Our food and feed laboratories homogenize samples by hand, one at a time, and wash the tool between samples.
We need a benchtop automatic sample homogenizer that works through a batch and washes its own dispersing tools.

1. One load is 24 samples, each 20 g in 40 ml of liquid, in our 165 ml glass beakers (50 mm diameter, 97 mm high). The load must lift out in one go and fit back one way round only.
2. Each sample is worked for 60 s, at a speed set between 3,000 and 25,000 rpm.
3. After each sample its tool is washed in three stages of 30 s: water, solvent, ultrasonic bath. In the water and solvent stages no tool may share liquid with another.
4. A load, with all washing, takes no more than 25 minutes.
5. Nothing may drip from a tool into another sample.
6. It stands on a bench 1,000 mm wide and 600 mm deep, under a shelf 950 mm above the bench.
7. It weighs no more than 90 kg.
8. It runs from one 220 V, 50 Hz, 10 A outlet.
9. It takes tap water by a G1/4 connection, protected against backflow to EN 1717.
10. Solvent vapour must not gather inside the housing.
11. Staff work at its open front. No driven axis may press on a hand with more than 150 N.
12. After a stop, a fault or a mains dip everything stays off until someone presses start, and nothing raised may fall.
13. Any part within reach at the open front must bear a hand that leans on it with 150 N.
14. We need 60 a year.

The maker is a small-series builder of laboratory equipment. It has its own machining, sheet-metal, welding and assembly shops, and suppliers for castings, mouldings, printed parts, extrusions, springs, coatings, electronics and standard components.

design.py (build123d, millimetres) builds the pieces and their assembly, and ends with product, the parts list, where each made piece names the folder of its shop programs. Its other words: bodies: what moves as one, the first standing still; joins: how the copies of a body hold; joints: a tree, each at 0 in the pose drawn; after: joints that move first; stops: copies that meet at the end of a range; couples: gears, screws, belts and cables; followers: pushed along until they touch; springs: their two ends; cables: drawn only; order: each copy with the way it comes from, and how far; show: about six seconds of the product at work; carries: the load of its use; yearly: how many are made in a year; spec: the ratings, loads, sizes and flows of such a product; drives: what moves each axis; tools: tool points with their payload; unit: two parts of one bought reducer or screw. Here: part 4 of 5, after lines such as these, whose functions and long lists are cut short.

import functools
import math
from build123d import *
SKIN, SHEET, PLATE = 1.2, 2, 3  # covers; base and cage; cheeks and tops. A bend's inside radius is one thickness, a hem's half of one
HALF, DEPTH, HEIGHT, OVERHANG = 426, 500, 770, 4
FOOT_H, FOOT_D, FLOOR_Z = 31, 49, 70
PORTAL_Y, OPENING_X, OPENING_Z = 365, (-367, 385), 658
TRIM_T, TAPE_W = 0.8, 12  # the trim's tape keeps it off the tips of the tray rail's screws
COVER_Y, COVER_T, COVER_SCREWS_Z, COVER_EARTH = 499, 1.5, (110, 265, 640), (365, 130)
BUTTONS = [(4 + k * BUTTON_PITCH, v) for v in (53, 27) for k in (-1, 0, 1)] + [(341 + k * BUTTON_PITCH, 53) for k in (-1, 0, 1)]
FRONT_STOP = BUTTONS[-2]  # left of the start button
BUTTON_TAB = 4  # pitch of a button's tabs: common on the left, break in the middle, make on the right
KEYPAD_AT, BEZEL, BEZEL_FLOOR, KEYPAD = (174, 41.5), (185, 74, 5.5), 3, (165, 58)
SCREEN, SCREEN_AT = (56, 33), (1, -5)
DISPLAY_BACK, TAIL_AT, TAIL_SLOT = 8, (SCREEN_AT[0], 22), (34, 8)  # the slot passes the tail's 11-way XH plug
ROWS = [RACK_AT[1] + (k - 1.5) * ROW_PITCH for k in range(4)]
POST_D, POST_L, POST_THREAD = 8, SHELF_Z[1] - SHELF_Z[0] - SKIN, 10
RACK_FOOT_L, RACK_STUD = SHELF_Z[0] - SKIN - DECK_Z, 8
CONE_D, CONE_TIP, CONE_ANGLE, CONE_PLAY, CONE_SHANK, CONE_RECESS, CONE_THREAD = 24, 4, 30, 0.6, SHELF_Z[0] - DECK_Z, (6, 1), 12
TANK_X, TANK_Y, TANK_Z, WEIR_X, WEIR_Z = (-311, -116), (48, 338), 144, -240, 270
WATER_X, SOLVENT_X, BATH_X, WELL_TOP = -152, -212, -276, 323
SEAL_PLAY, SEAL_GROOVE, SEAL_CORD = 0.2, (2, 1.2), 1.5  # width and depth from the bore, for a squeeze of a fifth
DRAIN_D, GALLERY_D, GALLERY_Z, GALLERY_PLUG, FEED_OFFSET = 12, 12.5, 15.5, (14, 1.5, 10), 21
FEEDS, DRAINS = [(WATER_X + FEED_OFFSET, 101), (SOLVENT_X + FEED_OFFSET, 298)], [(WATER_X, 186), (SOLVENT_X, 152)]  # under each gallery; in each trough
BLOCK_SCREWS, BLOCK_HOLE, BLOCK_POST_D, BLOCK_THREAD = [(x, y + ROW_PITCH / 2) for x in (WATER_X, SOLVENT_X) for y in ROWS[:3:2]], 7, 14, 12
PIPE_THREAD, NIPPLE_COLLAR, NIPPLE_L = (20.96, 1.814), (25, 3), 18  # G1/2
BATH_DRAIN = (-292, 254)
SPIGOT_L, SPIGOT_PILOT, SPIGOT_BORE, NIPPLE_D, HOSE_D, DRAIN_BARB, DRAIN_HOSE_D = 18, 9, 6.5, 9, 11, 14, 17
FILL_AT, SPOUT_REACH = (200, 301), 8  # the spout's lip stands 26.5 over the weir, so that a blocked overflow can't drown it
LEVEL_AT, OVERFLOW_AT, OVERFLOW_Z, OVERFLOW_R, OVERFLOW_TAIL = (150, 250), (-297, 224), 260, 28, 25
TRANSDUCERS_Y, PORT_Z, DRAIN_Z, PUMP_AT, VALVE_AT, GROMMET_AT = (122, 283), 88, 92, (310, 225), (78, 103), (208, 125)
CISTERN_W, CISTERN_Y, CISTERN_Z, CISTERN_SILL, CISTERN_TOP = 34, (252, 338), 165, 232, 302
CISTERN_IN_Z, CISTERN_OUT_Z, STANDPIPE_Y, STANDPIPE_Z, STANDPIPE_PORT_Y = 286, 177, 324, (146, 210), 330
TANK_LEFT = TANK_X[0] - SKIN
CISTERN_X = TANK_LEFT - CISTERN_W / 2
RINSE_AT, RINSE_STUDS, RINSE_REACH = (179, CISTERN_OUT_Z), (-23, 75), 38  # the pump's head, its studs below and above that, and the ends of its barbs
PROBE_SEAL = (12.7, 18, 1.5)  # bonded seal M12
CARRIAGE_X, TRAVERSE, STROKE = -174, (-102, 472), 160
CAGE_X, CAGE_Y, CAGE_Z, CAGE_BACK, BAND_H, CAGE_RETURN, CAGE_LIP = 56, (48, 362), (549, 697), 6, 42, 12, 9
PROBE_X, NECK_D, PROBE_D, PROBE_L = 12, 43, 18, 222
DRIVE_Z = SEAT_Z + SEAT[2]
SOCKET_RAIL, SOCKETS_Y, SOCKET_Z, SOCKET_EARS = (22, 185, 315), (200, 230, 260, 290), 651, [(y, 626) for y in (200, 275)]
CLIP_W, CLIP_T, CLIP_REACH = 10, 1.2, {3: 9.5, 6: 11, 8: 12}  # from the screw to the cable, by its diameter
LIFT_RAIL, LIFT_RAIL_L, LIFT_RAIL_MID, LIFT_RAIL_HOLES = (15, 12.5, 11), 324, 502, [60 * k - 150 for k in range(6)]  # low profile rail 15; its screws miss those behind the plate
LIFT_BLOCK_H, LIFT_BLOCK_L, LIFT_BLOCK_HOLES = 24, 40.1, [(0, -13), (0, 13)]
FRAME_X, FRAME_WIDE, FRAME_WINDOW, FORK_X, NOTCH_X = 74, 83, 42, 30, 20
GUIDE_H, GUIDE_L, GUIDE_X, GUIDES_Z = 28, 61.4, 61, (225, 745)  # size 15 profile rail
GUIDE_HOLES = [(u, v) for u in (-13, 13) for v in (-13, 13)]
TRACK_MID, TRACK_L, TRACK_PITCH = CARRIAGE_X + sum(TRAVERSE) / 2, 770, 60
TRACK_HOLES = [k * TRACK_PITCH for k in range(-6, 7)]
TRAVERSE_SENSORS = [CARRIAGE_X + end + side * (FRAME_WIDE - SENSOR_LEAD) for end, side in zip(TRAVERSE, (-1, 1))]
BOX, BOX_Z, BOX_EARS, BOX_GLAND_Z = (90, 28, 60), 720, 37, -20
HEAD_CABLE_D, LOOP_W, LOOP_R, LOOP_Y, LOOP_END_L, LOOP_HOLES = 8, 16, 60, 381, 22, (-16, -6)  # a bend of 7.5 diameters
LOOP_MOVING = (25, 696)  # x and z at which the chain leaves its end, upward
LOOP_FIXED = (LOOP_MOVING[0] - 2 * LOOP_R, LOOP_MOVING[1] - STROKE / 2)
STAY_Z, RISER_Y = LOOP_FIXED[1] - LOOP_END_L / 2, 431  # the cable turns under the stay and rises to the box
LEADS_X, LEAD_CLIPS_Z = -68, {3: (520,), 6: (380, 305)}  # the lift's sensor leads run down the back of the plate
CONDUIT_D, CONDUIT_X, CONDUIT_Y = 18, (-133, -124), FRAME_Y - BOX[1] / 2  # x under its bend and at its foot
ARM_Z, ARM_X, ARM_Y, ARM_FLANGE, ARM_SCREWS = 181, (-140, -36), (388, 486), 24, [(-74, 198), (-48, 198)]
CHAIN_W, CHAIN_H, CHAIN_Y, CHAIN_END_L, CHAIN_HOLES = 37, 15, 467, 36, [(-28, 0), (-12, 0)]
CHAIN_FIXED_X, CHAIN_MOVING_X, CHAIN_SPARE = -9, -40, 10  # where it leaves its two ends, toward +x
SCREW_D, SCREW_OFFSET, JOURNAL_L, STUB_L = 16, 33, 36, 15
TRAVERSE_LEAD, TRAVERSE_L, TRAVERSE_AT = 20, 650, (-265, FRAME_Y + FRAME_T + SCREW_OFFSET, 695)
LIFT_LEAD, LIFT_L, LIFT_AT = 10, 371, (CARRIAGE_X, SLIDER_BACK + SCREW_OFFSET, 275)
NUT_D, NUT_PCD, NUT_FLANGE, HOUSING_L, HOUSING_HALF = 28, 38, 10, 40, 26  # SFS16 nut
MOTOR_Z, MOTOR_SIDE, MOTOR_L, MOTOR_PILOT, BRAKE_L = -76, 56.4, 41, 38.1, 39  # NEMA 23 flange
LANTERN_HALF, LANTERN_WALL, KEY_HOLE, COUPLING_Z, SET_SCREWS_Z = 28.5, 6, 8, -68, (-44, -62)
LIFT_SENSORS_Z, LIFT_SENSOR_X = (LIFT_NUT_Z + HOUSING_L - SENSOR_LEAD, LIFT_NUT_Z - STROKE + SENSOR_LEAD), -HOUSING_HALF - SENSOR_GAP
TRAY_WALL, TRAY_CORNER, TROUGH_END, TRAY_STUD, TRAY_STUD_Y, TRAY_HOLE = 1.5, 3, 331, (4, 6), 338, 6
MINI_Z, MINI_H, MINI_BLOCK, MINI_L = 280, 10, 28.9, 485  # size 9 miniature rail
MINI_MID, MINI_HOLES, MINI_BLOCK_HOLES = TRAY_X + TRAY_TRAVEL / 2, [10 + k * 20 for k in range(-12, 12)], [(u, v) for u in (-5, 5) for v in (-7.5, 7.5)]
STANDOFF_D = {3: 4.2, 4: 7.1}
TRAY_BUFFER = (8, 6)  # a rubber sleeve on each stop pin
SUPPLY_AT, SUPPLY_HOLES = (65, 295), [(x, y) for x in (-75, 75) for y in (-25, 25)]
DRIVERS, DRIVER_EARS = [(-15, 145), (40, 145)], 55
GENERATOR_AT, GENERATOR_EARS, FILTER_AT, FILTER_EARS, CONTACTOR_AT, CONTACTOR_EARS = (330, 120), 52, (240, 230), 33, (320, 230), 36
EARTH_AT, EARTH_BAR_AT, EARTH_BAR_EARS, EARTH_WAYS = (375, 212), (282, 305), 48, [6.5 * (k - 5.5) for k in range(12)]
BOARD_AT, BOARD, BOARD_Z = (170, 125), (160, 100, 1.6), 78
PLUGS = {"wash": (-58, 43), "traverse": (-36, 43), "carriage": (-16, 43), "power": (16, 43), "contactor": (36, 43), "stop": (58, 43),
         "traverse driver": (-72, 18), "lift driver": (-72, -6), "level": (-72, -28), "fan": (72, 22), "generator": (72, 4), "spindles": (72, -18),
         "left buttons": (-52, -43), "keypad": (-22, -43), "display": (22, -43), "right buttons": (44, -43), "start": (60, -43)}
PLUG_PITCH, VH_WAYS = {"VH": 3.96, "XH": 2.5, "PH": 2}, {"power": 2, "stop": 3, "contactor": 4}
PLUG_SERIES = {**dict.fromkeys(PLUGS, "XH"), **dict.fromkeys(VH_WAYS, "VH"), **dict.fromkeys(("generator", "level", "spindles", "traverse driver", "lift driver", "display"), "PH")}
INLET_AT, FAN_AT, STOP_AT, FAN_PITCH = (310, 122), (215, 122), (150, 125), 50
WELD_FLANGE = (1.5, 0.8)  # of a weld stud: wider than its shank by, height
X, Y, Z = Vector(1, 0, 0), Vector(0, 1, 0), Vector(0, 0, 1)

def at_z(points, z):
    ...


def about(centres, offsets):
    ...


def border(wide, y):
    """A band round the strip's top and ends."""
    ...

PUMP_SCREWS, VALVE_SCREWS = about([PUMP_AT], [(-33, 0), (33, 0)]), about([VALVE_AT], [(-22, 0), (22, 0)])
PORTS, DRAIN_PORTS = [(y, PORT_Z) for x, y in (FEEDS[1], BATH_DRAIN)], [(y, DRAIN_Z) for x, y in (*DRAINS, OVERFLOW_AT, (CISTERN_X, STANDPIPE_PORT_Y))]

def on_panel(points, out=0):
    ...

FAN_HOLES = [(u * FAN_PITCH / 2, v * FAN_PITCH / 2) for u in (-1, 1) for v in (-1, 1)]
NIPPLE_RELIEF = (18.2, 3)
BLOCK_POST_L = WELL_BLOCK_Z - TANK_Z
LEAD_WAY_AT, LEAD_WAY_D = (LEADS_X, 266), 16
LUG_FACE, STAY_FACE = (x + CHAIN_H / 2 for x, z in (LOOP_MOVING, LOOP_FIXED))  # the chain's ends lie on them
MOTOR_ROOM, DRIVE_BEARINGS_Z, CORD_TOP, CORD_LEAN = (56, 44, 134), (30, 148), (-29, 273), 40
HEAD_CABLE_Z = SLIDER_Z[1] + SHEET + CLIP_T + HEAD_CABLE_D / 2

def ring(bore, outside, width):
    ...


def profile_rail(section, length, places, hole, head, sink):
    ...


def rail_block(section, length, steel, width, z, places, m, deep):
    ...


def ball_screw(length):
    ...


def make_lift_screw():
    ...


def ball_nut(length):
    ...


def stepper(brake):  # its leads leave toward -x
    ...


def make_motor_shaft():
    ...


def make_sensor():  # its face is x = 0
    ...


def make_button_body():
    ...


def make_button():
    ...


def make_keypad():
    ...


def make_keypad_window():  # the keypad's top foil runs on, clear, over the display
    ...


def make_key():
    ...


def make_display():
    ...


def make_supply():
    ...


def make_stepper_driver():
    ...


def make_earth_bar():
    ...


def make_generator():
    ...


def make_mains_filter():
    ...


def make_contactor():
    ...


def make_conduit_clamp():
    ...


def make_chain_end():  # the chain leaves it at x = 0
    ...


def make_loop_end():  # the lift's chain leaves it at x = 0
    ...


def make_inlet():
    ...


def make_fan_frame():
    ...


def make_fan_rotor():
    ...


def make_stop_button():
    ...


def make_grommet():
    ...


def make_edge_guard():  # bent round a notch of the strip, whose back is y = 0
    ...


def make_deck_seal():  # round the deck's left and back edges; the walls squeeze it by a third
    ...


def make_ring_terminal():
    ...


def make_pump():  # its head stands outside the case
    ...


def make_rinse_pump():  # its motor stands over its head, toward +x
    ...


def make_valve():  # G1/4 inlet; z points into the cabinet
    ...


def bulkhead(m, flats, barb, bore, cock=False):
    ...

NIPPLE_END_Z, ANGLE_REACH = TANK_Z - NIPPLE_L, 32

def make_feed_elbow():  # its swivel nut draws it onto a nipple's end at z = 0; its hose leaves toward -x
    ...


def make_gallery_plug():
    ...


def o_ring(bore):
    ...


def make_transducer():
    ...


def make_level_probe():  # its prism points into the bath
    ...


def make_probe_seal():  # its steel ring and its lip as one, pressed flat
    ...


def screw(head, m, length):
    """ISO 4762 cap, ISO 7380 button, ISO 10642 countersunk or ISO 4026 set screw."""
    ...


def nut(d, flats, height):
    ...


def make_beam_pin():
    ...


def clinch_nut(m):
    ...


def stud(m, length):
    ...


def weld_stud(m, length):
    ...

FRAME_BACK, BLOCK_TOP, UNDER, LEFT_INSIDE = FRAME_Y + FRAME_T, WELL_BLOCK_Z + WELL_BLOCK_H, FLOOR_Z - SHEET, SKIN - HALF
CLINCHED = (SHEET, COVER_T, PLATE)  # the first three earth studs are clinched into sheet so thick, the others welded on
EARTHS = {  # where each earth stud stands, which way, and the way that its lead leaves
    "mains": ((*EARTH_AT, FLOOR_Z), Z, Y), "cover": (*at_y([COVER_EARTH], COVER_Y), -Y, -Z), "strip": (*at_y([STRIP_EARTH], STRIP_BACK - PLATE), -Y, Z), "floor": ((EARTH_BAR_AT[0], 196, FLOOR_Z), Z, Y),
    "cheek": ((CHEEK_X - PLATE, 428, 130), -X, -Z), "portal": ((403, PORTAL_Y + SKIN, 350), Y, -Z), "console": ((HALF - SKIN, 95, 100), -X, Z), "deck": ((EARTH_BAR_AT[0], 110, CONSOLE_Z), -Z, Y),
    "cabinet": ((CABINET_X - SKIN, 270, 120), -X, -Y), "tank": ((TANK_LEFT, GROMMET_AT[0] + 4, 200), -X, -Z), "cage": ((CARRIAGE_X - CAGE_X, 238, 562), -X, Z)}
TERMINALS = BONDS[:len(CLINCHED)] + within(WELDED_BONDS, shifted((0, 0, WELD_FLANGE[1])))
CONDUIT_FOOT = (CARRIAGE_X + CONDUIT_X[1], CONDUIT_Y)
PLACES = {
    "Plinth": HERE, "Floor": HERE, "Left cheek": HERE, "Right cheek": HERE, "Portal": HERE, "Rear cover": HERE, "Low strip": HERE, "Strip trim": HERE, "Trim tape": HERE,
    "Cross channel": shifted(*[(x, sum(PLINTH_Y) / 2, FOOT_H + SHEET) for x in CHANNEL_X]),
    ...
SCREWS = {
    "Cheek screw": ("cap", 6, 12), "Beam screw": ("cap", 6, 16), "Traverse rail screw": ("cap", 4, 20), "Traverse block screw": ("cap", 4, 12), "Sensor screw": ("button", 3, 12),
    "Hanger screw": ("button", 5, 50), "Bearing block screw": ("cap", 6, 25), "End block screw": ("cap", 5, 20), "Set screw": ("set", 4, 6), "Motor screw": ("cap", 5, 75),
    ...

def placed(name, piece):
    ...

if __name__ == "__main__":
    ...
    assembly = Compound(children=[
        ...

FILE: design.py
        *placed("Button body", make_button_body()),  # Button body
        *placed("Button", make_button()),  # Button
        *placed("Keypad", make_keypad()),  # Keypad
        *placed("Keypad window", make_keypad_window()),  # Keypad window
        *placed("Key", make_key()),  # Key
        *placed("Display", make_display()),  # Display
        *placed("Supply", make_supply()),  # Supply
        *placed("Stepper driver", make_stepper_driver()),  # Stepper driver
        *placed("Earth bar", make_earth_bar()),  # Earth bar
        *placed("Generator", make_generator()),  # Generator
        *placed("Mains filter", make_mains_filter()),  # Mains filter
        *placed("Contactor", make_contactor()),  # Contactor
        *placed("Conduit clamp", make_conduit_clamp()),  # Conduit clamp
        *placed("Conduit nut", nut(20, 26, 6)),  # Conduit nut
        *placed("Chain end", make_chain_end()),  # Chain end
        *placed("Loop end", make_loop_end()),  # Loop end
        *placed("Inlet", make_inlet()),  # Inlet
        *placed("Fan frame", make_fan_frame()),  # Fan frame
        *placed("Fan rotor", make_fan_rotor()),  # Fan rotor
        *placed("Stop button", make_stop_button()),  # Stop button
        *placed("Grommet", make_grommet()),  # Grommet
        *placed("Edge guard", make_edge_guard()),  # Edge guard
        *placed("Deck seal", make_deck_seal()),  # Deck seal
        *placed("Trim tape", border(TAPE_W, (PORTAL_Y + TRIM_T, PORTAL_Y + SKIN))),  # Trim tape
        *placed("Pump", make_pump()),  # Pump
        *placed("Rinse pump", make_rinse_pump()),  # Rinse pump
        *placed("Transducer", make_transducer()),  # Transducer
        *placed("Level probe", make_level_probe()),  # Level probe
        *placed("Probe seal", make_probe_seal()),  # Probe seal
        *placed("Drive bearing", ring(8, 22, 7)),  # Drive bearing
        *placed("Probe bearing", ring(8, 16, 5)),  # Probe bearing
        *placed("Probe bush", ring(8, 15, 10)),  # Probe bush
        *placed("Water valve", make_valve()),  # Water valve
        *placed("Feed elbow", make_feed_elbow()),  # Feed elbow
        *placed("Bulkhead", bulkhead(12, 17, NIPPLE_D, SPIGOT_BORE)),  # Bulkhead
        *placed("Drain bulkhead", bulkhead(16, 22, DRAIN_BARB, DRAIN_D)),  # Drain bulkhead
        *placed("Drain cock", bulkhead(12, 17, NIPPLE_D, SPIGOT_BORE, cock=True)),  # Drain cock
        *placed("Gallery plug", make_gallery_plug()),  # Gallery plug
        *placed("Head seal", o_ring(29.5)),  # Head seal
        *placed("Foot seal", o_ring(26.5)),  # Foot seal
        *placed("Stem seal", o_ring(11.5)),  # Stem seal
        *placed("Earth terminal", make_ring_terminal()),  # Earth terminal
        *placed("Limit sensor", make_sensor()),  # Limit sensor
        *placed("Traverse rail", profile_rail((15, 15, 11), TRACK_L, TRACK_HOLES, 4.5, 7.5, 5.3)),  # Traverse rail
        *placed("Traverse block", rail_block((15, 15, 11), GUIDE_L, 39.4, 34, (4.3, GUIDE_H), GUIDE_HOLES, 4, 5)),  # Traverse block
        *placed("Tray rail", profile_rail((9, 6.5, 7.4), MINI_L, MINI_HOLES, 3.5, 6, 3.5)),  # Tray rail
        *placed("Tray block", rail_block((9, 6.5, 7.4), MINI_BLOCK, 18.9, 20, (2, MINI_H), MINI_BLOCK_HOLES, 3, 3)),  # Tray block
        *placed("Lift rail", profile_rail(LIFT_RAIL, LIFT_RAIL_L, LIFT_RAIL_HOLES, 4.5, 7.5, 5.3)),  # Lift rail
        *placed("Traverse screw", ball_screw(TRAVERSE_L)),  # Traverse screw
        *placed("Traverse nut", ball_nut(57)),  # Traverse nut
        *placed("Lift screw", make_lift_screw()),  # Lift screw
        *placed("Lift nut", ball_nut(47)),  # Lift nut
        *placed("Traverse motor", stepper(False)),  # Traverse motor
        *placed("Traverse motor shaft", make_motor_shaft()),  # Traverse motor shaft
        *placed("Lift motor", stepper(True)),  # Lift motor
        *placed("Lift motor shaft", make_motor_shaft()),  # Lift motor shaft
        *placed("Fixed inner ring", ring(12, 17.1, 8)),  # Fixed inner ring
        *placed("Fixed outer ring", ring(17.3, 28, 8)),  # Fixed outer ring
        *placed("Floating inner ring", ring(10, 15.1, 8)),  # Floating inner ring
        *placed("Floating outer ring", ring(15.3, 26, 8)),  # Floating outer ring
        *placed("Lock nut", nut(12, 18, 6)),  # Lock nut
        *placed("Bulkhead nut", nut(12, 18, 6)),  # Bulkhead nut
        *placed("Drain nut", nut(16, 24, 8)),  # Drain nut
        *placed("Probe nut", nut(12, 18, 6)),  # Probe nut
        *placed("Weld nut", nut(10, 17, 8)),  # Weld nut
        *placed("Button nut", nut(16, 18, 3)),  # Button nut
        *placed("Stop nut", nut(16, 18, 4)),  # Stop nut
        *placed("Strip nut", nut(4, 7, 3.2)),  # Strip nut
        *placed("Pump nut", nut(4, 7, 3.2)),  # Pump nut
        *placed("Earth nut", nut(4, 7, 3.2)),  # Earth nut
        *placed("Display standoff", ring(3, STANDOFF_D[3], DISPLAY_BACK)),  # Display standoff
        *placed("Display screw", screw(*SCREWS["Display screw"])),  # Display screw
        *placed("Lift block screw", screw(*SCREWS["Lift block screw"])),  # Lift block screw
        *placed("Earth washer", ring(4.3, 8, 0.5)),  # Earth washer
        *placed("Contact washer", ring(6.4, 11, WELD_FLANGE[1])),  # Contact washer
        *placed("Carrier washer", ring(3.2, 7, 0.5)),  # Carrier washer
        *placed("Block washer", ring(5.3, 15, 1)),  # Block washer
        *placed("Tray buffer", ring(STANDOFF_D[3], *TRAY_BUFFER)),  # Tray buffer
        *placed("Beam pin", make_beam_pin()),  # Beam pin
        *placed("Cheek nut", clinch_nut(6)),  # Cheek nut
        *placed("Top nut", clinch_nut(4)),  # Top nut
        *placed("Floor nut", clinch_nut(4)),  # Floor nut
        *placed("Portal nut", clinch_nut(4)),  # Portal nut
        *placed("Socket nut", clinch_nut(4)),  # Socket nut
        *placed("Hatch nut", clinch_nut(4)),  # Hatch nut
        *placed("Arm nut", clinch_nut(4)),  # Arm nut
        *placed("Wall nut", clinch_nut(3)),  # Wall nut
        *placed("Strip stud", stud(4, 10)),  # Strip stud
        *placed("Earth stud", stud(4, 10)),  # Earth stud
        *placed("Weld stud", weld_stud(4, 10)),  # Weld stud
        *placed("Tray stud", weld_stud(*TRAY_STUD)),  # Tray stud
        *placed("Rack pin", weld_stud(4, 10)),  # Rack pin
        *placed("Pump stud", weld_stud(4, 10)),  # Pump stud
        *placed("Cover standoff", ring(4, STANDOFF_D[4], 14)),  # Cover standoff
        *placed("Board standoff", ring(3, STANDOFF_D[3], 10)),  # Board standoff
        *placed("Tray pin", ring(3, STANDOFF_D[3], 10)),  # Tray pin
        *placed("Cheek screw", screw(*SCREWS["Cheek screw"])),  # Cheek screw
        *placed("Beam screw", screw(*SCREWS["Beam screw"])),  # Beam screw
        *placed("Traverse rail screw", screw(*SCREWS["Traverse rail screw"])),  # Traverse rail screw
        *placed("Traverse block screw", screw(*SCREWS["Traverse block screw"])),  # Traverse block screw
        *placed("Sensor screw", screw(*SCREWS["Sensor screw"])),  # Sensor screw
        *placed("Hanger screw", screw(*SCREWS["Hanger screw"])),  # Hanger screw
        *placed("Bearing block screw", screw(*SCREWS["Bearing block screw"])),  # Bearing block screw
        *placed("End block screw", screw(*SCREWS["End block screw"])),  # End block screw
        *placed("Set screw", screw(*SCREWS["Set screw"])),  # Set screw
        *placed("Motor screw", screw(*SCREWS["Motor screw"])),  # Motor screw
        *placed("Nut screw", screw(*SCREWS["Nut screw"])),  # Nut screw
        *placed("Housing screw", screw(*SCREWS["Housing screw"])),  # Housing screw
        *placed("Box screw", screw(*SCREWS["Box screw"])),  # Box screw
        *placed("Lift rail screw", screw(*SCREWS["Lift rail screw"])),  # Lift rail screw
        *placed("Slider screw", screw(*SCREWS["Slider screw"])),  # Slider screw
        *placed("Cam screw", screw(*SCREWS["Cam screw"])),  # Cam screw
        *placed("Cage screw", screw(*SCREWS["Cage screw"])),  # Cage screw
        *placed("Seat screw", screw(*SCREWS["Seat screw"])),  # Seat screw
        *placed("Clamp screw", screw(*SCREWS["Clamp screw"])),  # Clamp screw
        *placed("Socket screw", screw(*SCREWS["Socket screw"])),  # Socket screw
        *placed("Portal screw", screw(*SCREWS["Portal screw"])),  # Portal screw
        *placed("Cover screw", screw(*SCREWS["Cover screw"])),  # Cover screw
        *placed("Tray rail screw", screw(*SCREWS["Tray rail screw"])),  # Tray rail screw
        *placed("Carrier screw", screw(*SCREWS["Carrier screw"])),  # Carrier screw
        *placed("Shoe screw", screw(*SCREWS["Shoe screw"])),  # Shoe screw
        *placed("Clip screw", screw(*SCREWS["Clip screw"])),  # Clip screw
        *placed("Foot screw", screw(*SCREWS["Foot screw"])),  # Foot screw
        *placed("Top screw", screw(*SCREWS["Top screw"])),  # Top screw
        *placed("Arm screw", screw(*SCREWS["Arm screw"])),  # Arm screw
        *placed("Chain screw", screw(*SCREWS["Chain screw"])),  # Chain screw
        *placed("Lug screw", screw(*SCREWS["Lug screw"])),  # Lug screw
        *placed("Stay screw", screw(*SCREWS["Stay screw"])),  # Stay screw
        *placed("Loop screw", screw(*SCREWS["Loop screw"])),  # Loop screw
        *placed("Hatch screw", screw(*SCREWS["Hatch screw"])),  # Hatch screw
        *placed("Well block screw", screw(*SCREWS["Well block screw"])),  # Well block screw
        *placed("Pump screw", screw(*SCREWS["Pump screw"])),  # Pump screw
        *placed("Valve screw", screw(*SCREWS["Valve screw"])),  # Valve screw
        *placed("Bezel screw", screw(*SCREWS["Bezel screw"])),  # Bezel screw
        *placed("Inlet screw", screw(*SCREWS["Inlet screw"])),  # Inlet screw
        *placed("Fan screw", screw(*SCREWS["Fan screw"])),  # Fan screw
        *placed("Supply screw", screw(*SCREWS["Supply screw"])),  # Supply screw
        *placed("Unit screw", screw(*SCREWS["Unit screw"])),  # Unit screw
        *placed("Board screw", screw(*SCREWS["Board screw"])),  # Board screw
        *placed("Rack screw", screw(*SCREWS["Rack screw"])),  # Rack screw
    ])


# ---------------------------------------------------------------- the product
def every(*pieces):
    return [f"{piece}-{k + 1}" for piece in pieces for k in range(len(PLACES[piece]))]


def some(piece, *numbers):
    return [f"{piece}-{k}" for k in numbers]


def share(k, count, *pieces):
    """The k-th of count equal shares of each piece's copies."""
    return [name for piece in pieces for name in every(piece)[k * len(PLACES[piece]) // count:(k + 1) * len(PLACES[piece]) // count]]


def made(material, finish, *pieces, **more):
    return {piece: {"folder": piece.lower().replace(" ", "_"), "material": material, "finish": finish, **more} for piece in pieces}


def bought(name, material, finish, grams, *threads, **more):
    return {"bought": name, "material": material, "finish": finish, "grams": grams, **({"threads": [t for some_threads in threads for t in some_threads]} if threads else {}), **more}


def thread(male, d, pitch, points, way, length):
    return [{"male": male, "d": d, "pitch": pitch, "from": list(p), "to": list(Vector(p) + way * length)} for p in points]


INTO_CABINET = [[90, 0, 0], [0, 0, 240]]  # from the left wall, and up past its flange


def put(copies, way=None, travel=30, **more):
    return {"put": [copies] if isinstance(copies, str) else copies, **({"from": list(way), "travel": travel} if way else {}), **more}


def group(name, way, travel, *steps):
    return [{"group": name, "steps": list(steps)}, put("@" + name, way, travel)]


def pairs(firsts, seconds, how):
    return [[a, b, how] for a, b in zip(firsts, seconds if len(seconds) > 1 else seconds * len(firsts))]


def cable(d, finish, *stops):
    return {"d": d, "finish": finish, "through": [[body, list(point), list(Vector(way).normalized())] for body, point, way in stops]}


def wire(d, finish, *stops, body="frame"):
    return cable(d, finish, *[(body, point, way) for point, way in stops])


def run(d, finish, *corners, body="frame"):
    """A lead laid in straight runs, each corner rounded to 3.6 diameters."""
    corners = [Vector(p) for p in corners]
    ways = [(b - a).normalized() for a, b in zip(corners, corners[1:])]
    stops = [(corners[0], ways[0])]
    for corner, before, after in zip(corners[1:], ways, ways[1:]):
        reach = 3.6 * d * math.tan(math.radians(before.get_angle(after)) / 2)
        stops += [(corner - before * reach, before), (corner + after * reach, after)]
    return wire(d, finish, *stops, (corners[-1], ways[-1]), body=body)


def down(terminal, z):
    return (*terminal[:2], z), terminal


def arch(d, finish, start, end, z):
    """A lead from one upright terminal to another, at the height z."""
    return run(d, finish, *down(start, z)[::-1], *down(end, z))


def supply(k):
    """0 to 2 plus, 3 to 5 minus, then earth, neutral, live."""
    return (SUPPLY_AT[0] + 99, SUPPLY_AT[1] + 9.5 * (k - 4), FLOOR_Z + 16)


def mains_filter(u, v):
    return (FILTER_AT[0] + 8 * u, FILTER_AT[1] + 20 * v, FLOOR_Z + 30)


def contactor(pole, side):
    return (CONTACTOR_AT[0] + 9 * pole, CONTACTOR_AT[1] + 21 * side, FLOOR_Z + 43)


def earth_bar(k):
    return (EARTH_BAR_AT[0], EARTH_BAR_AT[1] + EARTH_WAYS[k], FLOOR_Z + 8)


def generator(u):
    return (GENERATOR_AT[0] + 22 * u, GENERATOR_AT[1] + 38, FLOOR_Z + 36)


def driver(k, y):
    return (DRIVERS[k][0] + 6, DRIVERS[k][1] + y, FLOOR_Z + 75)


def from_chain(u, v, x, z):
    """From the drag chain's fixed end, round and along the floor, to x behind the strip's right notch."""
    start, high = CHAIN_FIXED_X - CHAIN_END_L, FLOOR_Z + CHAIN_H / 2 + v
    return (start, CHAIN_Y + u, high), (start - 30 - u, CHAIN_Y + u, high), (start - 30 - u, 412 - u, z), (x, 412 - u, z)


def to_cabinet(u, v, x):
    """Through the grommet, to x."""
    return (60, GROMMET_AT[0] + u, GROMMET_AT[1] + v), (x, GROMMET_AT[0] + u, GROMMET_AT[1] + v)


def behind_panel(at, start, end):
    return on_panel([at], start) + on_panel([at], end)


def plug(name, pin=0):
    """pin: half pitches from the plug's middle."""
    return (BOARD_AT[0] + PLUGS[name][0] + PLUG_PITCH[PLUG_SERIES[name]] / 2 * pin, BOARD_AT[1] + PLUGS[name][1], BOARD_Z + BOARD[2])


PAINT, ALLOY, STAINLESS, BLUE, DARK, BLACK = "#cdcfc2 paint", "aluminium", "stainless steel", "#1d55c8 plastic", "#23283a plastic", "black rubber"
ORIGIN, LIQUIDS = [(0, 0, 0)], ("water", "solvent")
DISPERSER = "disperser motor 220 V 400 W, 3000 to 25000 rpm, with its own speed control, an isolated RS-485 port for set and actual speed, and an 18 mm stainless dispersing tool"
DISPERSER_PARTS = ("Drive base", "Drive shell", "Drive hood", "Drive face", "Drive knob", "Drive switch", "Drive window", "Drive vent", "Drive screw", "Cord sleeve", "Drive stator", "Drive bearing", "Probe tube", "Probe stator", "Probe bearing", "Probe bush")
SPINDLE_PARTS = ("Drive armature", "Probe shaft", "Probe rotor")
GUIDE, MINI_GUIDE, LIFT_GUIDE = "profile rail 15 with two standard carriages, 770 long, 11.4 kN", f"profile rail and carriage miniature 9, standard, {MINI_L} long, 1.86 kN", f"low profile rail 15 with two short carriages, {LIFT_RAIL_L} long, 5.3 kN"
TRAVERSE_UNIT, LIFT_UNIT = "ball screw and nut 16 x 20, thread 650 long, 5.4 kN", "ball screw and nut 16 x 10, two starts, thread 371 long, 8.2 kN"
STEPPER, BRAKED = "NEMA 23 stepper motor, 41 long, D shaft 8, 0.5 N m, 24 V 2.8 A", "NEMA 23 stepper motor, 41 long, with 24 V power-off brake of 1 N m, D shaft 8, 0.5 N m, 2.8 A"
PUSH, FOIL, FAN, STOP = "push button switch with green domed cap, 16 mm barrel, momentary, changeover, 3 A", "membrane keypad, 12 keys, 3 lamps and a closed window, 5 V, with an 11-way XH plug", "axial fan 60 x 60 x 25 with M4 inserts, 24 V 2 W", "emergency stop switch with red mushroom, 16 mm barrel, latching, 1 NC, 3 A"
CONDUIT_FITTING = "straight fitting M20 x 1.5 with lock nut, for an 18 mm conduit"
STANDARD = {"cap": "ISO4762", "button": "ISO7380", "sunk": "ISO10642", "set": "ISO4026"}
TURNING = ("Fixed inner ring", "Floating inner ring", "Circlip", "Bearing spacer", "Lock nut", "Coupling", "Set screw")
STANDING = ("Lantern", "Fixed outer ring", "Floating outer ring", "Motor screw")
NUT_PARTS, EARTHING = ("Nut housing", "Nut screw"), ("Earth terminal", "Earth washer", "Earth nut")


def bond(name, travel=15):
    """The steps that fit an earth stud, its terminal, toothed washers and nut."""
    k, way = list(EARTHS).index(name) + 1, EARTHS[name][1]
    first = [put(f"Earth stud-{k}", -way, 15)] if k <= len(CLINCHED) else [put(f"{piece}-{k - len(CLINCHED)}", way, travel) for piece in ("Weld stud", "Contact washer")]
    return first + [put(f"{piece}-{k}", way, travel) for piece in EARTHING]


def tag(name):
    """The end of a lead in an earth terminal, and a point in line with it."""
    terminal = TERMINALS[list(EARTHS).index(name)]
    return [tuple((terminal * Location((out, 0, 2.3))).position) for out in (16, 32)]


def screw_drive(k, axis, along):
    """Builds the traverse's (0) or the lift's (1) screw drive on the bench."""
    own = lambda *pieces: share(k, 2, *pieces)
    rings = list(zip(own("Fixed inner ring"), own("Fixed outer ring")))
    return [put([f"{axis} screw-1", f"{axis} nut-1"]), put(own("Nut housing"), along, 700), put(own("Nut screw"), -along),
            *group(f"{axis.lower()} bearing block", -along, 70, put(f"{axis} bearing block-1"), put(own("Buffer")[0], along, 12)),
            *[put(list(pair), -along, 60) for pair in rings], put(own("Bearing spacer"), -along, 50), put(own("Lock nut"), -along, 40), put(own("Lantern"), -along, 50),
            put(own("Coupling"), -along, 50), put([f"{axis} motor-1", f"{axis} motor shaft-1"], -along), put(own("Motor screw"), -along, 90), put(own("Set screw"), -Y),
            put(own("Floating inner ring", "Floating outer ring"), along), put(own("Circlip"), along),
            *group(f"{axis.lower()} end block", along, 30, put(f"{axis} end block-1"), put(own("Buffer")[1], -along, 12))]


def rail_screws(screws, covered, blocks, way):
    """The blocks are slid aside for the screws that they cover."""
    return [put([s for k, s in enumerate(screws) if k not in covered], way), put([screws[k] for k in covered], way, aside=dict.fromkeys(blocks, [45, 0, 0]))]


def cord(k):
    """Each drive's cord arches to the left and drops to its socket."""
    x, y, top = CARRIAGE_X + PROBE_X, ROWS[k], DRIVE_Z + CORD_TOP[1]
    lean = (-math.sin(math.radians(CORD_LEAN)), 0, math.cos(math.radians(CORD_LEAN)))
    socket = (CARRIAGE_X - CAGE_X - SOCKET_RAIL[0] / 2, SOCKETS_Y[k], SOCKET_Z + 51)
    return wire(6, BLACK, ((x + CORD_TOP[0], y, top), lean), ((x - 50, y, top + 9), -X), ((x - 93, y, top - 50), -Z), (socket, -Z), body="head")


BROWN, NEUTRAL, EARTH, RED, GREY, HOSE = "brown plastic", "blue plastic", "#9ab81c plastic", "red plastic", "grey plastic", "white plastic"
CORES = ((-1, RED), (1, BLACK))
INLET_PINS = [(HALF - 32, INLET_AT[0] + y, INLET_AT[1] + z) for y, z in ((-7, -15), (7, -15), (0, -11))]
TAGS = {name: tag(name) for name in EARTHS}
to_tag = lambda name, z: ((*TAGS[name][1][:2], z), *TAGS[name][::-1])
BAY_Z = 82  # the earth leads behind the strip pass under the tray's cam
FROM_BAY = {"portal": [*TAGS["portal"], (403, 388, 298), (403, 388, BAY_Z)], "cheek": [TAGS["cheek"][0], *[(TAGS["cheek"][0][0], y, BAY_Z) for y in (TAGS["cheek"][0][1], 406)]],
            "cover": [TAGS["cover"][0], *[(COVER_EARTH[0], y, BAY_Z) for y in (TAGS["cover"][0][1], 400)]], "chain": from_chain(0, 5, 300, BAY_Z)[:3]}
EARTHED = [
    run(2.6, EARTH, INLET_PINS[2], (380, *INLET_PINS[2][1:]), *to_tag("mains", INLET_PINS[2][2])), run(2.6, EARTH, *to_tag("floor", 104)[::-1], *down(earth_bar(0), 104)),
    run(2.6, EARTH, TAGS["console"][0], (*TAGS["console"][0][:2], 142), *down(earth_bar(1), 142)), run(2.6, EARTH, TAGS["deck"][0], *down(earth_bar(2), TAGS["deck"][0][2])),
    run(2.6, EARTH, *TAGS["cabinet"], (-118, *TAGS["cabinet"][1][1:]), *to_cabinet(4.5, -2, -118)[::-1], *down(earth_bar(3), GROMMET_AT[1] - 2)),
    run(2.6, EARTH, TAGS["tank"][0], *to_cabinet(4, 2, TAGS["tank"][0][0])[::-1], *down(earth_bar(4), GROMMET_AT[1] + 2)),
    arch(2.6, EARTH, generator(1.4), earth_bar(5), 146), arch(2.6, EARTH, supply(6), earth_bar(6), 108), run(2.6, EARTH, *TAGS["strip"], *down(earth_bar(7), TAGS["strip"][1][2])),
    *[run(2.6, EARTH, *way, (180 + 5 * k, way[-1][1], BAY_Z), (180 + 5 * k, 345, BAY_Z), (180 + 5 * k, 345, 104 + 3 * k), *down(earth_bar(11 - k), 104 + 3 * k)) for k, way in enumerate(FROM_BAY.values())],
    run(2.6, EARTH, TAGS["cage"][0], (*TAGS["cage"][0][:2], SOCKET_Z - 17), body="head"),
]
MAINS = [
    *[run(2.6, finish, pin, (370, *pin[1:]), (340, 290, 130), *down(mains_filter(u, 1), 130)) for finish, pin, u in zip((BROWN, NEUTRAL), INLET_PINS, (1, -1))],
    arch(2.6, BROWN, mains_filter(1, -1), supply(8), 126), arch(2.6, NEUTRAL, mains_filter(-1, -1), supply(7), 122),
    arch(2.6, BROWN, mains_filter(1, -1), contactor(-2, -1), 134), arch(2.6, NEUTRAL, mains_filter(-1, -1), contactor(-1, -1), 138),
    arch(2.6, BROWN, contactor(-2, 1), generator(0.5), 150), arch(2.6, NEUTRAL, contactor(-1, 1), generator(0.95), 150),
    *[run(4, finish, *from_chain(u, 0, x, 73), (x, 300, 73), (x, 300, z), *down(contactor(pole, 1), z)) for finish, pole, u, x, z in ((BROWN, -2, 8, 200, 140), (NEUTRAL, -1, 4, 195, 145))],
]

CONTROL = [
    arch(2.6, RED, supply(1), plug("power", -1), 112), arch(2.6, BLACK, supply(5), plug("power", 1), 115),
    arch(2.6, RED, supply(0), contactor(1, -1), 156), *[arch(2.6, RED, contactor(1, 1), driver(k, 40), 160) for k in (0, 1)], *[arch(2.6, BLACK, supply(3 + k), driver(k, 34), 157) for k in (0, 1)],
    run(2.6, RED, (HALF - 34, STOP_AT[0] + 4, STOP_AT[1]), (300, STOP_AT[0] + 4, STOP_AT[1]), *down(plug("stop", -2), STOP_AT[1])),  # the stop loop: mushroom, front button, and back
    run(2.6, RED, (HALF - 34, STOP_AT[0] - 4, STOP_AT[1]), (FRONT_STOP[0], STOP_AT[0] - 4, STOP_AT[1]), *behind_panel(FRONT_STOP, -50, -33)),  # to its break tab
    run(2.6, RED, *behind_panel((FRONT_STOP[0] - BUTTON_TAB, FRONT_STOP[1]), -33, -50), *down(plug("stop", 2), STOP_AT[1] - 6)),
    *[arch(1.8, RED, plug("contactor", 2 * k - 3), contactor(pole, side), 148 + 2 * k) for k, (pole, side) in enumerate(((0, -1), (0, 1), (2, -1), (2, 1)))],  # holding contact, coil
    arch(3, GREY, plug("traverse driver"), driver(0, -20), 163), arch(3, GREY, plug("lift driver"), driver(1, -30), 160), arch(3, GREY, plug("generator"), generator(0), 120),
    run(3, GREY, *from_chain(12.5, 0, 190, 77), (190, 212, 77), (190, 212, 104), *down(plug("spindles"), 104)),
    *[run(1.6, finish, (405, FAN_AT[0] - 30, z), (405, 172, z), (270, 172, z), *down(plug("fan", k), z)) for k, finish, z in ((-1, RED, 112), (1, BLACK, 114))],
    *[run(1.6, finish, *behind_panel((x + BUTTON_TAB * k, v), -33, -50), *down(plug(name, pin * k), 110)) for (x, v), (name, pin) in zip(BUTTONS[:-2] + BUTTONS[-1:], 6 * [("left buttons", 1)] + [("right buttons", 1), ("start", 2)]) for k, finish in CORES],
    run(3, GREY, *behind_panel(*about([KEYPAD_AT], [SCREEN_AT]), -DISPLAY_BACK - 7.7, -35), *down(plug("display"), 108)), run(0.5, GREY, *behind_panel(*about([KEYPAD_AT], [TAIL_AT]), BEZEL_FLOOR, -25), *down(plug("keypad"), 135)),
]


def carried(*points):
    """Points whose x is given from the carriage's middle."""
    return [(CARRIAGE_X + x, y, z) for x, y, z in points]


def in_chain(d, finish, u, v):
    """The drag chain's way, u beside its middle and v outside it."""
    y, low, high = CHAIN_Y + u, CHAIN_Z[0] - v, CHAIN_Z[1] + v
    return cable(d, finish, ("carriage", (CARRIAGE_X + CHAIN_MOVING_X, y, high), X), ("frame", (CHAIN_BEND_X, y, high), X), ("frame", (CHAIN_BEND_X + CHAIN_R + v, y, sum(CHAIN_Z) / 2), -Z),
                 ("frame", (CHAIN_BEND_X, y, low), -X), ("frame", (CHAIN_FIXED_X, y, low), -X))


def lift_lead(d, finish, way, lane, x, end, z):
    """One length of cable: its way on the carriage, its lane in the drag chain, along the floor to the strip's notch at x, and at the height z to its end."""
    (u, v), turn, floor = lane, way[-1][0], FLOOR_Z + 3
    corner = from_chain(u, -v, x, floor)[1]
    stretches = (run(d, finish, *carried(*way, *[(s, CHAIN_Y + u, CHAIN_Z[1] + v) for s in (turn, CHAIN_MOUTH)]), body="carriage"), in_chain(d, finish, u, v),
                 run(d, finish, (CHAIN_FIXED_X - 10, CHAIN_Y + u, CHAIN_Z[0] - v), corner, *[(s, corner[1] - 37, floor) for s in (corner[0], x)], (x, 202, floor), (x, 202, z), *down(end, z)))
    return {**stretches[0], "through": [stop for stretch in stretches for stop in stretch["through"]]}


def from_sensor(k, v):
    """A lift sensor's lead: through the two lower clips and the plate, and round under the arm."""
    x, y, z = LEADS_X + 1.5 * k, FRAME_BACK + CLIP_T + 3, CHAIN_Z[1] + v
    return (x, y, LEAD_CLIPS_Z[6][0] + 12), (x, y, LEAD_WAY_AT[1]), (x, CONDUIT_Y, LEAD_WAY_AT[1]), (x, CONDUIT_Y, z), (-103, CONDUIT_Y, z)


CHAIN_Z, CHAIN_MOUTH = (FLOOR_Z + CHAIN_H / 2, ARM_Z - CHAIN_H / 2), CHAIN_MOVING_X - CHAIN_END_L
CHAIN_R, CHAIN_BEND_X = (CHAIN_Z[1] - CHAIN_Z[0]) / 2, CHAIN_FIXED_X + CHAIN_SPARE - TRAVERSE[0] / 2
TRAVERSE_GLAND_X, LIFT_GLAND_Z = (start + MOTOR_Z - MOTOR_L + 8 for start in (TRAVERSE_AT[0], LIFT_AT[2]))
BRAKE_Z, LEAD_Y = LIFT_AT[2] + MOTOR_Z - MOTOR_L - BRAKE_L / 2, FRAME_BACK + CLIP_T + 1.5
SOCKET_X, RISER_X, U_TURN_Z = -CAGE_X - SOCKET_RAIL[0] / 2, STAY_FACE - CLIP_T - HEAD_CABLE_D / 2, LOOP_FIXED[1] - LOOP_END_L
U_TURN_R, GLAND_Z = (RISER_Y - LOOP_Y) / 2, BOX_Z + BOX_GLAND_Z
AXES = [
    run(5, GREY, (TRAVERSE_GLAND_X, 467, 663.8), (TRAVERSE_GLAND_X, 467, 650), (-416, 451, 625), (-416, 451, 110), (-350, 400, 78), (-56, 400, 78), (-56, 225, 78), (-56, 225, 167), *down(driver(0, 16), 167)),
    *[run(3, BLACK, (x, 480, 248.5), (x, 492, 248.5), (x, 492, 74), (x, 415, 74), (way, 415, 74), (way, 222, 74), (134, 205, 105), *down(plug("traverse"), 105)) for x, way in zip(TRAVERSE_SENSORS, (-70, 175))],
    # The lift's motor, brake and two sensors: their leads keep behind and under the plate, clear of the head
    lift_lead(5, GREY, [(x, LIFT_AT[1], LIFT_GLAND_Z) for x in (-31.2, -96)], (-12.5, 0.5), 188, driver(1, 16), 167),
    lift_lead(3, BLACK, [(x, LIFT_AT[1], BRAKE_Z) for x in (-28, -96)], (-12.5, -4.5), 184, plug("carriage", 4), 116),
    lift_lead(3, BLACK, [(LEADS_X, 437.8, LIFT_SENSORS_Z[0] - 6), (LEADS_X, 437.8, 570), (LEADS_X, LEAD_Y, 545), (LEADS_X, LEAD_Y, 490), (-FRAME_X, 438, 460), (-FRAME_X, 438, 415), *from_sensor(-1, 2)], (-7, 2), 181, plug("carriage"), 113),
    lift_lead(3, BLACK, [(LEADS_X, 437.8, LIFT_SENSORS_Z[1] - 6), (LEADS_X, 437.8, 415), *from_sensor(1, -1.5)], (-7, -1.5), 178, plug("carriage", -4), 110),
    # The head's cable, 3 x 1.5 mm2 and a pair, made for drag chains: from the socket rail to the lug, through the chain, and from the stay to the box
    run(HEAD_CABLE_D, BLACK, *carried((SOCKET_X, SOCKET_RAIL[2] + 8, HEAD_CABLE_Z), (SOCKET_X, LOOP_Y, HEAD_CABLE_Z), (LOOP_MOVING[0], LOOP_Y, HEAD_CABLE_Z), (LOOP_MOVING[0], LOOP_Y, LOOP_MOVING[1])), body="head"),
    # Its chain, 16 x 15 and 268 long. The arch keeps its radius, and sinks 80 as the head sinks 160; it is drawn round
    cable(CHAIN_H, BLACK, *zip(("head", *3 * ["carriage"]), carried(*[(x, LOOP_Y, z) for x, z in (LOOP_MOVING, (LOOP_MOVING[0] - LOOP_R, LOOP_MOVING[1] + LOOP_R), (LOOP_FIXED[0], LOOP_MOVING[1]), LOOP_FIXED)]), (Z, -X, -Z, -Z))),
    wire(HEAD_CABLE_D, BLACK, *zip(carried((LOOP_FIXED[0], LOOP_Y, LOOP_FIXED[1]), (LOOP_FIXED[0], LOOP_Y, U_TURN_Z), ((LOOP_FIXED[0] + RISER_X) / 2, LOOP_Y + U_TURN_R, U_TURN_Z - U_TURN_R), (RISER_X, RISER_Y, U_TURN_Z),
                                           (RISER_X, RISER_Y, STAY_Z + CLIP_W / 2), (RISER_X, CONDUIT_Y, GLAND_Z - 28), (RISER_X + 28, CONDUIT_Y, GLAND_Z), (-BOX[0] / 2 - 14, CONDUIT_Y, GLAND_Z)), (-Z, -Z, Y, Z, Z, Z, X, X)), body="carriage"),
    wire(CONDUIT_D, BLACK, ((CARRIAGE_X - BOX[0] / 2 - 30, CONDUIT_Y, BOX_Z + 5), -X), ((CARRIAGE_X + CONDUIT_X[0], CONDUIT_Y, 665), -Z), ((*CONDUIT_FOOT, 290), -Z), ((*CONDUIT_FOOT, ARM_Z + SHEET + 30), -Z), body="carriage"),
    run(7, BLACK, *down((*CONDUIT_FOOT, ARM_Z - 8), 112)[::-1], *carried(*[(CHAIN_MOUTH - back, CHAIN_Y, CHAIN_Z[1]) for back in (28, 0)]), body="carriage"),
    # The drag chain, 37 x 15 and 478 long, with the conduit's cable and the lift's leads in it. Its bend rolls along the floor at half the carriage's speed, from x = 1 to 288; it is drawn round
    in_chain(CHAIN_H, BLACK, 0, 0),
]
BARB_X, VALVE_X = 28 - HALF, LEFT_INSIDE + 56  # the inner ends of the bulkheads, and of the valve's outlets
WASH = [
    *[run(1.8, finish, *down(plug("wash", k - 6), GROMMET_AT[1] + 4 + k)[::-1], *to_cabinet(0, 4 + k, -351), *[(x, PUMP_AT[0] - 6 * k, z) for x, z in ((-351, GROMMET_AT[1] + 4 + k), (-351, PUMP_AT[1]), (68 - HALF, PUMP_AT[1]))]) for k, finish in CORES],
    *[run(1.8, finish, *down(plug("wash", k + pin), GROMMET_AT[1] + k)[::-1], *to_cabinet(u, k, -350 + u), (-350 + u, y, VALVE_AT[1] + 28 + k), (LEFT_INSIDE + 36, y, VALVE_AT[1] + 28 + k)) for pin, u, y in ((-2, -4.5, 91), (2, -2.5, 65)) for k, finish in CORES],
    *[run(1.8, finish, *down(plug("wash", k + 6), GROMMET_AT[1] - 4)[::-1], *to_cabinet(k - 2, -4, -358 - k), *[(x, RINSE_AT[0] + 2 * k, z) for x, z in ((-358 - k, GROMMET_AT[1] - 4), (-358 - k, RINSE_AT[1] + 60), (CISTERN_X - 13.6, RINSE_AT[1] + 60))]) for k, finish in CORES],
    run(3, BLACK, *down(plug("level"), GROMMET_AT[1])[::-1], *to_cabinet(0, 0, -364), (-364, *LEVEL_AT), (TANK_X[0] + PROBE_SEAL[2] - 20, *LEVEL_AT)),
    run(4, BLACK, *down(generator(-1), 132)[::-1], *to_cabinet(1.5, -4.5, -245), (BATH_X, 240, 118), (BATH_X, TRANSDUCERS_Y[1] - 19, 118)), run(4, BLACK, (BATH_X, TRANSDUCERS_Y[1] - 19, 114), (BATH_X, TRANSDUCERS_Y[0] + 19, 114)),
    # water for the wells: from the valve to the cistern's inlet, from its outlet to the pump, and on to the gallery
    run(HOSE_D, HOSE, *[(x, VALVE_AT[0] + 10, z) for x, z in ((VALVE_X, PORT_Z), (CISTERN_X, PORT_Z), (CISTERN_X, CISTERN_IN_Z))], (CISTERN_X, CISTERN_Y[0] + SKIN - 28, CISTERN_IN_Z)),
    run(HOSE_D, HOSE, (CISTERN_X, CISTERN_Y[0] - SPIGOT_L, CISTERN_OUT_Z), (CISTERN_X, RINSE_AT[0] + RINSE_REACH, CISTERN_OUT_Z)),
    run(HOSE_D, HOSE, (CISTERN_X, RINSE_AT[0] - RINSE_REACH, CISTERN_OUT_Z), *[(x, FEEDS[0][1], z) for x, z in ((CISTERN_X, CISTERN_OUT_Z), (CISTERN_X, PORT_Z), (FEEDS[0][0] - ANGLE_REACH, PORT_Z))]),
    # water for the bath; solvent from its pump to the gallery
    run(HOSE_D, HOSE, *[(x, VALVE_AT[0] - 10, z) for x, z in ((VALVE_X, PORT_Z), (-328, PORT_Z), (-328, 165), (-376, 220))], (-376, FILL_AT[0], 220), (-376, *FILL_AT), (TANK_LEFT - SPIGOT_L, *FILL_AT)),
    run(HOSE_D, HOSE, (-HALF - 14, PORTS[0][0], PUMP_AT[1] - 38), (-HALF - 14, PORTS[0][0], PORT_Z + 24)), run(HOSE_D, HOSE, (BARB_X, *PORTS[0]), (FEEDS[1][0] - ANGLE_REACH, *PORTS[0])),
    # drains: the two troughs, the bath's overflow, the cistern's standpipe, and the bath
    *[run(DRAIN_HOSE_D, HOSE, (x - OVERFLOW_R - OVERFLOW_TAIL, y, DRAIN_Z), (BARB_X, y, DRAIN_Z)) for x, y in (*DRAINS, OVERFLOW_AT)],
    *[wire(d, HOSE, ((x, y, z), -Z), ((x - z + port[1], *port), -X), ((BARB_X, *port), -X))
      for d, (x, y, z), port in ((DRAIN_HOSE_D, (CISTERN_X, STANDPIPE_Y, STANDPIPE_Z[0]), DRAIN_PORTS[-1]), (HOSE_D, (*BATH_DRAIN, TANK_Z - SPIGOT_L), PORTS[1]))],
]

product = {
    "name": "Automatic sample homogenizer",
    "yearly": 60,
    "pieces": {
        **made("steel DC01", PAINT, "Plinth", "Cross channel", "Floor", "Portal", "Cabinet front", "Cabinet back", "Console front", "Console left", "Console right", "Cage front", "Cage floor", "Cage band", "Top cover", "Service panel", "Canopy", "Chain arm", "Chain lug", "Chain stay"),
        **made("mild steel S235", PAINT, "Left cheek", "Right cheek", "Gusset", "Cage back"),
        **made("aluminium 5052-H32", PAINT, "Rear cover", "Low strip", "Strip trim"),
        **made("aluminium 6061-T6", PAINT, "Drive seat", "Carriage plate"),
        **made("aluminium 6061-T6", ALLOY, "Lower beam", "Upper beam", "Lift bar", "Slider", "Nut housing", "Traverse bearing block", "Traverse end block", "Lift bearing block", "Lift end block", "Lantern"),
        **made("stainless steel 304", STAINLESS, "Cabinet top", "Deck", "Rack shelf", "Tray cam", "Tray carrier", "Tray spring", "Bearing spacer"),
        **made("stainless steel 304", STAINLESS, "Rack post", threads=thread(False, 4, 0.7, ORIGIN, Z, POST_THREAD) + thread(False, 4, 0.7, [(0, 0, POST_L)], -Z, POST_THREAD)),
        **made("stainless steel 304", STAINLESS, "Rack foot", threads=thread(True, 4, 0.7, [(0, 0, RACK_FOOT_L + RACK_STUD)], -Z, RACK_STUD - 1.6)),
        **made("stainless steel 316", STAINLESS, "Nipple", threads=thread(True, *PIPE_THREAD, [(0, 0, -NIPPLE_L)], Z, NIPPLE_L - NIPPLE_COLLAR[1] - NIPPLE_RELIEF[1])),
        **made("acetal (POM)", "white plastic", "Rack cone", threads=thread(False, 4, 0.7, ORIGIN, Z, CONE_THREAD)),
        **made("stainless steel 316", STAINLESS, "Block post", threads=thread(False, 5, 0.8, [(0, 0, BLOCK_POST_L)], -Z, BLOCK_THREAD)),
        **made("stainless steel 316", STAINLESS, "Tank shell", "Tank left", "Tank right", "Weir", "Divider", "Cistern", "Cistern side", "Standpipe", "Spigot", "Fill spout", "Overflow pipe", "Drain pipe"),
        **made("PP", "#dbe6f2 plastic", "Well block", "Outer sleeve", "Inner sleeve", "Solvent sleeve", "Feed stem", "Drip tray", "Cup ring", "Cup seat"),
        **made("ABS", "#d9dad2 plastic", "Bezel"), **made("acetal (POM)", "white plastic", "Cam shoe"), **made("FR4", "green", "Controller board"),
        "Cup": bought("glass beaker 165 ml, 50 x 97", "glass", "clear", 62),
        "Drive base": bought(DISPERSER, "die-cast aluminium", DARK, 420), "Drive shell": bought(DISPERSER, "PA6-GF30", BLUE, 150), "Drive hood": bought(DISPERSER, "PA6-GF30", BLUE, 220),
        "Drive face": bought(DISPERSER, "ABS", BLUE, 50), "Drive knob": bought(DISPERSER, "ABS", DARK, 4), "Drive switch": bought(DISPERSER, "ABS", DARK, 1),
        "Drive window": bought(DISPERSER, "PC", "#a9adb8 plastic", 1), "Drive vent": bought(DISPERSER, "PC", "#a9adb8 plastic", 3), "Drive screw": bought(DISPERSER, "stainless steel A2", STAINLESS, 0.2),
        "Cord sleeve": bought(DISPERSER, "rubber", DARK, 8), "Drive stator": bought(DISPERSER, "laminated steel and copper", "copper", 520), "Drive armature": bought(DISPERSER, "laminated steel and copper", "grey steel", 400),
        "Drive bearing": bought(DISPERSER, "bearing steel", "bright steel", 12), "Probe bearing": bought(DISPERSER, "stainless steel 420", STAINLESS, 4), "Probe bush": bought(DISPERSER, "PTFE", "white plastic", 3),
        "Probe tube": bought(DISPERSER, "stainless steel 316", "chrome", 128), "Probe stator": bought(DISPERSER, "stainless steel 316", "chrome", 11),
        "Probe shaft": bought(DISPERSER, "stainless steel 316", STAINLESS, 90), "Probe rotor": bought(DISPERSER, "stainless steel 316", STAINLESS, 8),
        "Plug": bought("keyed plug, 3 power and 2 signal poles, 250 V 6 A, IP67", "PA6", "black plastic", 20), "Socket rail": bought("distribution box 250 V 10 A with four keyed sockets of 3 power and 2 signal poles, IP67", "PA6", "black plastic", 190),
        "Traverse rail": bought(GUIDE, "bearing steel", "ground steel", 1115), "Traverse block": bought(GUIDE, "bearing steel", "ground steel", 180, thread(False, 4, 0.7, at_z(GUIDE_HOLES, GUIDE_H), -Z, 5)),
        "Tray rail": bought(MINI_GUIDE, "stainless steel 420", "ground steel", 180), "Tray block": bought(MINI_GUIDE, "stainless steel 420", "ground steel", 16, thread(False, 3, 0.5, at_z(MINI_BLOCK_HOLES, MINI_H), -Z, 3)),
        "Lift rail": bought(LIFT_GUIDE, "bearing steel", "ground steel", 405), "Lift block": bought(LIFT_GUIDE, "bearing steel", "ground steel", 90, thread(False, 4, 0.7, at_z(LIFT_BLOCK_HOLES, LIFT_BLOCK_H), -Z, 6)),
        "Traverse screw": bought(TRAVERSE_UNIT, "bearing steel", "bright steel", 990, thread(True, SCREW_D, TRAVERSE_LEAD, ORIGIN, Z, TRAVERSE_L), thread(True, 12, 1, [(0, 0, -JOURNAL_L)], Z, 14)),
        "Traverse nut": bought(TRAVERSE_UNIT, "bearing steel", "grey steel", 241, thread(False, SCREW_D, TRAVERSE_LEAD, [(0, 0, -NUT_FLANGE)], Z, 57)),
        "Lift screw": bought(LIFT_UNIT, "bearing steel", "bright steel", 590, thread(True, SCREW_D, LIFT_LEAD, ORIGIN, Z, LIFT_L), thread(True, 12, 1, [(0, 0, -JOURNAL_L)], Z, 14)),
        "Lift nut": bought(LIFT_UNIT, "bearing steel", "grey steel", 210, thread(False, SCREW_D, LIFT_LEAD, [(0, 0, -NUT_FLANGE)], Z, 47)),
        "Traverse motor": bought(STEPPER, "laminated steel", "black paint", 455), "Traverse motor shaft": bought(STEPPER, "stainless steel 303", "ground steel", 15),
        "Lift motor": bought(BRAKED, "laminated steel", "black paint", 825), "Lift motor shaft": bought(BRAKED, "stainless steel 303", "ground steel", 15),
        "Coupling": bought("flexible jaw coupling 25 x 30, bores 8 and 10, 5 N m", "aluminium", ALLOY, 30, thread(False, 4, 0.7, [(0, -12.5, SET_SCREWS_Z[0] - COUPLING_Z)], Y, 7.5), thread(False, 4, 0.7, [(0, -12.5, SET_SCREWS_Z[1] - COUPLING_Z)], Y, 8.5)),
        "Circlip": bought("shaft circlip DIN 471 10 x 1, groove 9.6 x 1.1", "spring steel", "blackened steel", 0.4, flexible=True),
        "Stop rod": bought("male hexagon spacer M5, 135 long, 8 across flats", "stainless steel 303", STAINLESS, 62, thread(True, 5, 0.8, ORIGIN, -Z, 20)),
        "Buffer": bought("stop buffer 15 x 10, 90 Shore A, with stud M4 x 10", "polyurethane rubber on a steel plate", BLACK, 4, thread(True, 4, 0.7, ORIGIN, -Z, 10)),
        "Limit sensor": bought("inductive proximity switch, flat, 4 mm range on all metals, 24 V NPN", "PBT", "black plastic", 15),
        "Carriage box": bought("junction box 90 x 28 x 60 with its lid on top, plug-in terminals, conduit fitting and gland, IP65", "PC", "grey plastic", 120),
        "Cable clip": bought("hinged clip for a cable of 8 mm, which opens by hand, with an M4 eye", "PA6", "black plastic", 0.75),
        "Lead clip": bought("hinged clip for a cable of 3 mm, with an M4 eye", "PA6", "black plastic", 0.5), "Pair clip": bought("hinged clip for a bundle of 6 mm, with an M4 eye", "PA6", "black plastic", 0.65),
        "Spring post": bought("grooved spring anchor post M3, 5 x 9", "stainless steel 303", STAINLESS, 1.1, thread(True, 3, 0.5, ORIGIN, -Z, PLATE)),
        "Edge guard": bought("self-adhesive rubber grommet strip for a 3 mm panel, 66 long", "rubber EPDM", BLACK, 1.2),
        "Trim tape": bought("double-sided acrylic bonding tape 12 x 0.4", "acrylic", "grey plastic", 4.5),
        "Deck seal": bought("self-adhesive closed-cell foam tape 3 x 1.8", "foam", BLACK, 0.7),
        **dict.fromkeys(("Weld stud", "Rack pin", "Pump stud"), bought("weld stud M4 x 10, ISO 13918 PT", "stainless steel 304", STAINLESS, 1, thread(True, 4, 0.7, [(0, 0, 10)], -Z, 9))),
        "Tray stud": bought("weld pin 4 x 6, ISO 13918 UT", "stainless steel 304", STAINLESS, 0.7), "Tray buffer": bought("rubber sleeve 4 x 8 x 6, 60 Shore A", "rubber", BLACK, 0.3),
        "Conduit clamp": bought(CONDUIT_FITTING, "PA6", "black plastic", 12, thread(True, 20, 1.5, ORIGIN, -Z, 10)), "Conduit nut": bought(CONDUIT_FITTING, "PA6", "black plastic", 2, thread(False, 20, 1.5, ORIGIN, Z, 6)),
        "Chain end": bought("end bracket with tie comb for a drag chain 37 x 15", "PA6-GF30", "black plastic", 10), "Loop end": bought("end bracket with tie comb for a drag chain 16 x 15", "PA6-GF30", "black plastic", 3.5),
        "Foot": bought("levelling foot M10 x 22, base 49, 150 kg", "PA6 on a steel stud", "black plastic", 45, thread(True, 10, 1.5, [(0, 0, FOOT_H)], Z, 22)),
        "Weld nut": bought("hexagon weld nut DIN 929 M10", "mild steel", "bright steel", 10, thread(False, 10, 1.5, ORIGIN, Z, 8)),
        "Button body": bought(PUSH, "anodised aluminium", "black plastic", 13, thread(True, 16, 1, ORIGIN, -Z, 15)), "Button": bought(PUSH, "PC", "#12a257 plastic", 2), "Button nut": bought(PUSH, "nickel brass", "nickel", 2.4, thread(False, 16, 1, ORIGIN, Z, 3)),
        "Keypad": bought(FOIL, "PET", "#e3ebfa plastic", 10), "Keypad window": bought(FOIL, "PET", "clear", 0.7), "Key": bought(FOIL, "PET", "#9aa8c8 plastic", 0.1),
        "Display": bought("graphic LCD module, 128 x 64 dots, 87 x 44, serial, 5 V", "glass and epoxy board", "#8fb0ae plastic", 45),
        "Supply": bought("enclosed power supply 24 V 200 W, 8.8 A, 215 x 115 x 30, with terminal cover", "aluminium", ALLOY, 660, thread(False, 4, 0.7, at_z(SUPPLY_HOLES, 0), Z, 4)),
        "Stepper driver": bought("microstepping driver 24 V, 4.2 A peak, with load sensing and a stall output", "aluminium", "black paint", 230),
        "Earth bar": bought("earth bar with 12 screw terminals of 4 mm2, on a foot", "brass", "brass", 75),
        "Generator": bought("ultrasonic generator 220 V 100 W, 40 kHz", "aluminium", ALLOY, 380), "Mains filter": bought("mains filter 250 V 10 A", "tinplate", "nickel", 140),
        "Contactor": bought("miniature contactor, 3 poles 16 A and a holding contact, coil 24 V DC with suppressor, finger-proof", "PA6", "grey plastic", 220),
        "Inlet": bought("IEC C14 inlet with two-pole switch and 10 A fuse, 250 V", "PA6", "black plastic", 30),
        "Fan frame": bought(FAN, "PBT", "black plastic", 38, thread(False, 4, 0.7, at_z(FAN_HOLES, 0), Z, 12)), "Fan rotor": bought(FAN, "PBT", "dark grey plastic", 26),
        "Stop button": bought(STOP, "PA6", "red plastic", 16, thread(True, 16, 1, ORIGIN, -Z, 10)), "Stop nut": bought(STOP, "PA6", "grey plastic", 1.5, thread(False, 16, 1, ORIGIN, Z, 4)),
        "Grommet": bought("rubber grommet for a 20 mm hole, 20 x 15, 3 mm panel", "rubber", BLACK, 2.2, flexible=True),
        "Earth terminal": bought("insulated ring terminal M4, 1.5 mm2", "tinned copper", "nickel", 1),
        "Earth washer": bought("toothed lock washer DIN 6798 A 4.3", "spring steel", "zinc steel", 0.14),
        "Contact washer": bought("toothed lock washer DIN 6797 A 6.4", "spring steel", "zinc steel", 0.38),  # round a weld stud's flange, drawn pressed flat
        "Pump": bought("peristaltic pump with a brushless motor, 24 V 8 W, 400 ml/min, solvent-proof tube", "PPS and steel", "white plastic", 320),
        "Water valve": bought("twin solenoid water valve 24 V 5 W, G1/4 inlet, closed at rest, with potted coils, check valve and flow regulators of 0.5 and 2.5 l/min", "PP and copper", "white plastic", 210, thread(False, 4, 0.7, [(x - VALVE_AT[0], 0, 0) for x, z in VALVE_SCREWS], Z, 8)),
        "Bulkhead": bought("bulkhead elbow M12 x 1 for hose of 8 bore", "PVDF", "white plastic", 8, thread(True, 12, 1, ORIGIN, -Z, 12)),
        "Drain bulkhead": bought("bulkhead elbow M16 x 1.5 for hose of 13 bore", "stainless steel 316", STAINLESS, 45, thread(True, 16, 1.5, ORIGIN, -Z, 12)),
        "Drain cock": bought("bulkhead stop cock M12 x 1 for hose of 8 bore", "PVDF", "white plastic", 10, thread(True, 12, 1, ORIGIN, -Z, 12)),
        "Rinse pump": bought("diaphragm pump with a brushless motor, 24 V 10 W, 2 l/min at 0.5 bar, barbs for hose of 8 bore", "PP and steel", "white plastic", 150),
        "Feed elbow": bought("elbow for hose of 8 bore, G1/2 swivel nut with PTFE seal", "PVDF", "white plastic", 22, thread(False, *PIPE_THREAD, ORIGIN, Z, 11)),
        "Gallery plug": bought("taper plug DIN 906 M14 x 1.5, on PTFE tape", "stainless steel 316", STAINLESS, 10, thread(True, *GALLERY_PLUG[:2], ORIGIN, -Z, GALLERY_PLUG[2])),
        **{piece: {"bought": f"ORING {bore}x{SEAL_CORD}", "material": "rubber FFKM", "finish": BLACK} for piece, bore in (("Head seal", 29.5), ("Foot seal", 26.5), ("Stem seal", 11.5))},
        "Transducer": bought("ultrasonic transducer 40 kHz 50 W, with potted terminals", "aluminium and piezoceramic", ALLOY, 270),
        "Level probe": bought("optical level switch M12 x 1 with a glass prism and sealing face, 24 V NPN", "stainless steel 316", STAINLESS, 24, thread(True, 12, 1, ORIGIN, -Z, 20)),
        "Probe seal": bought("bonded seal M12, 12.7 x 18 x 1.5, stainless ring with an FKM lip", "stainless steel 316", STAINLESS, 1.1),
        "Block washer": bought("large washer ISO7093 M5, 15 x 1", "stainless steel A4", STAINLESS, 1.2),
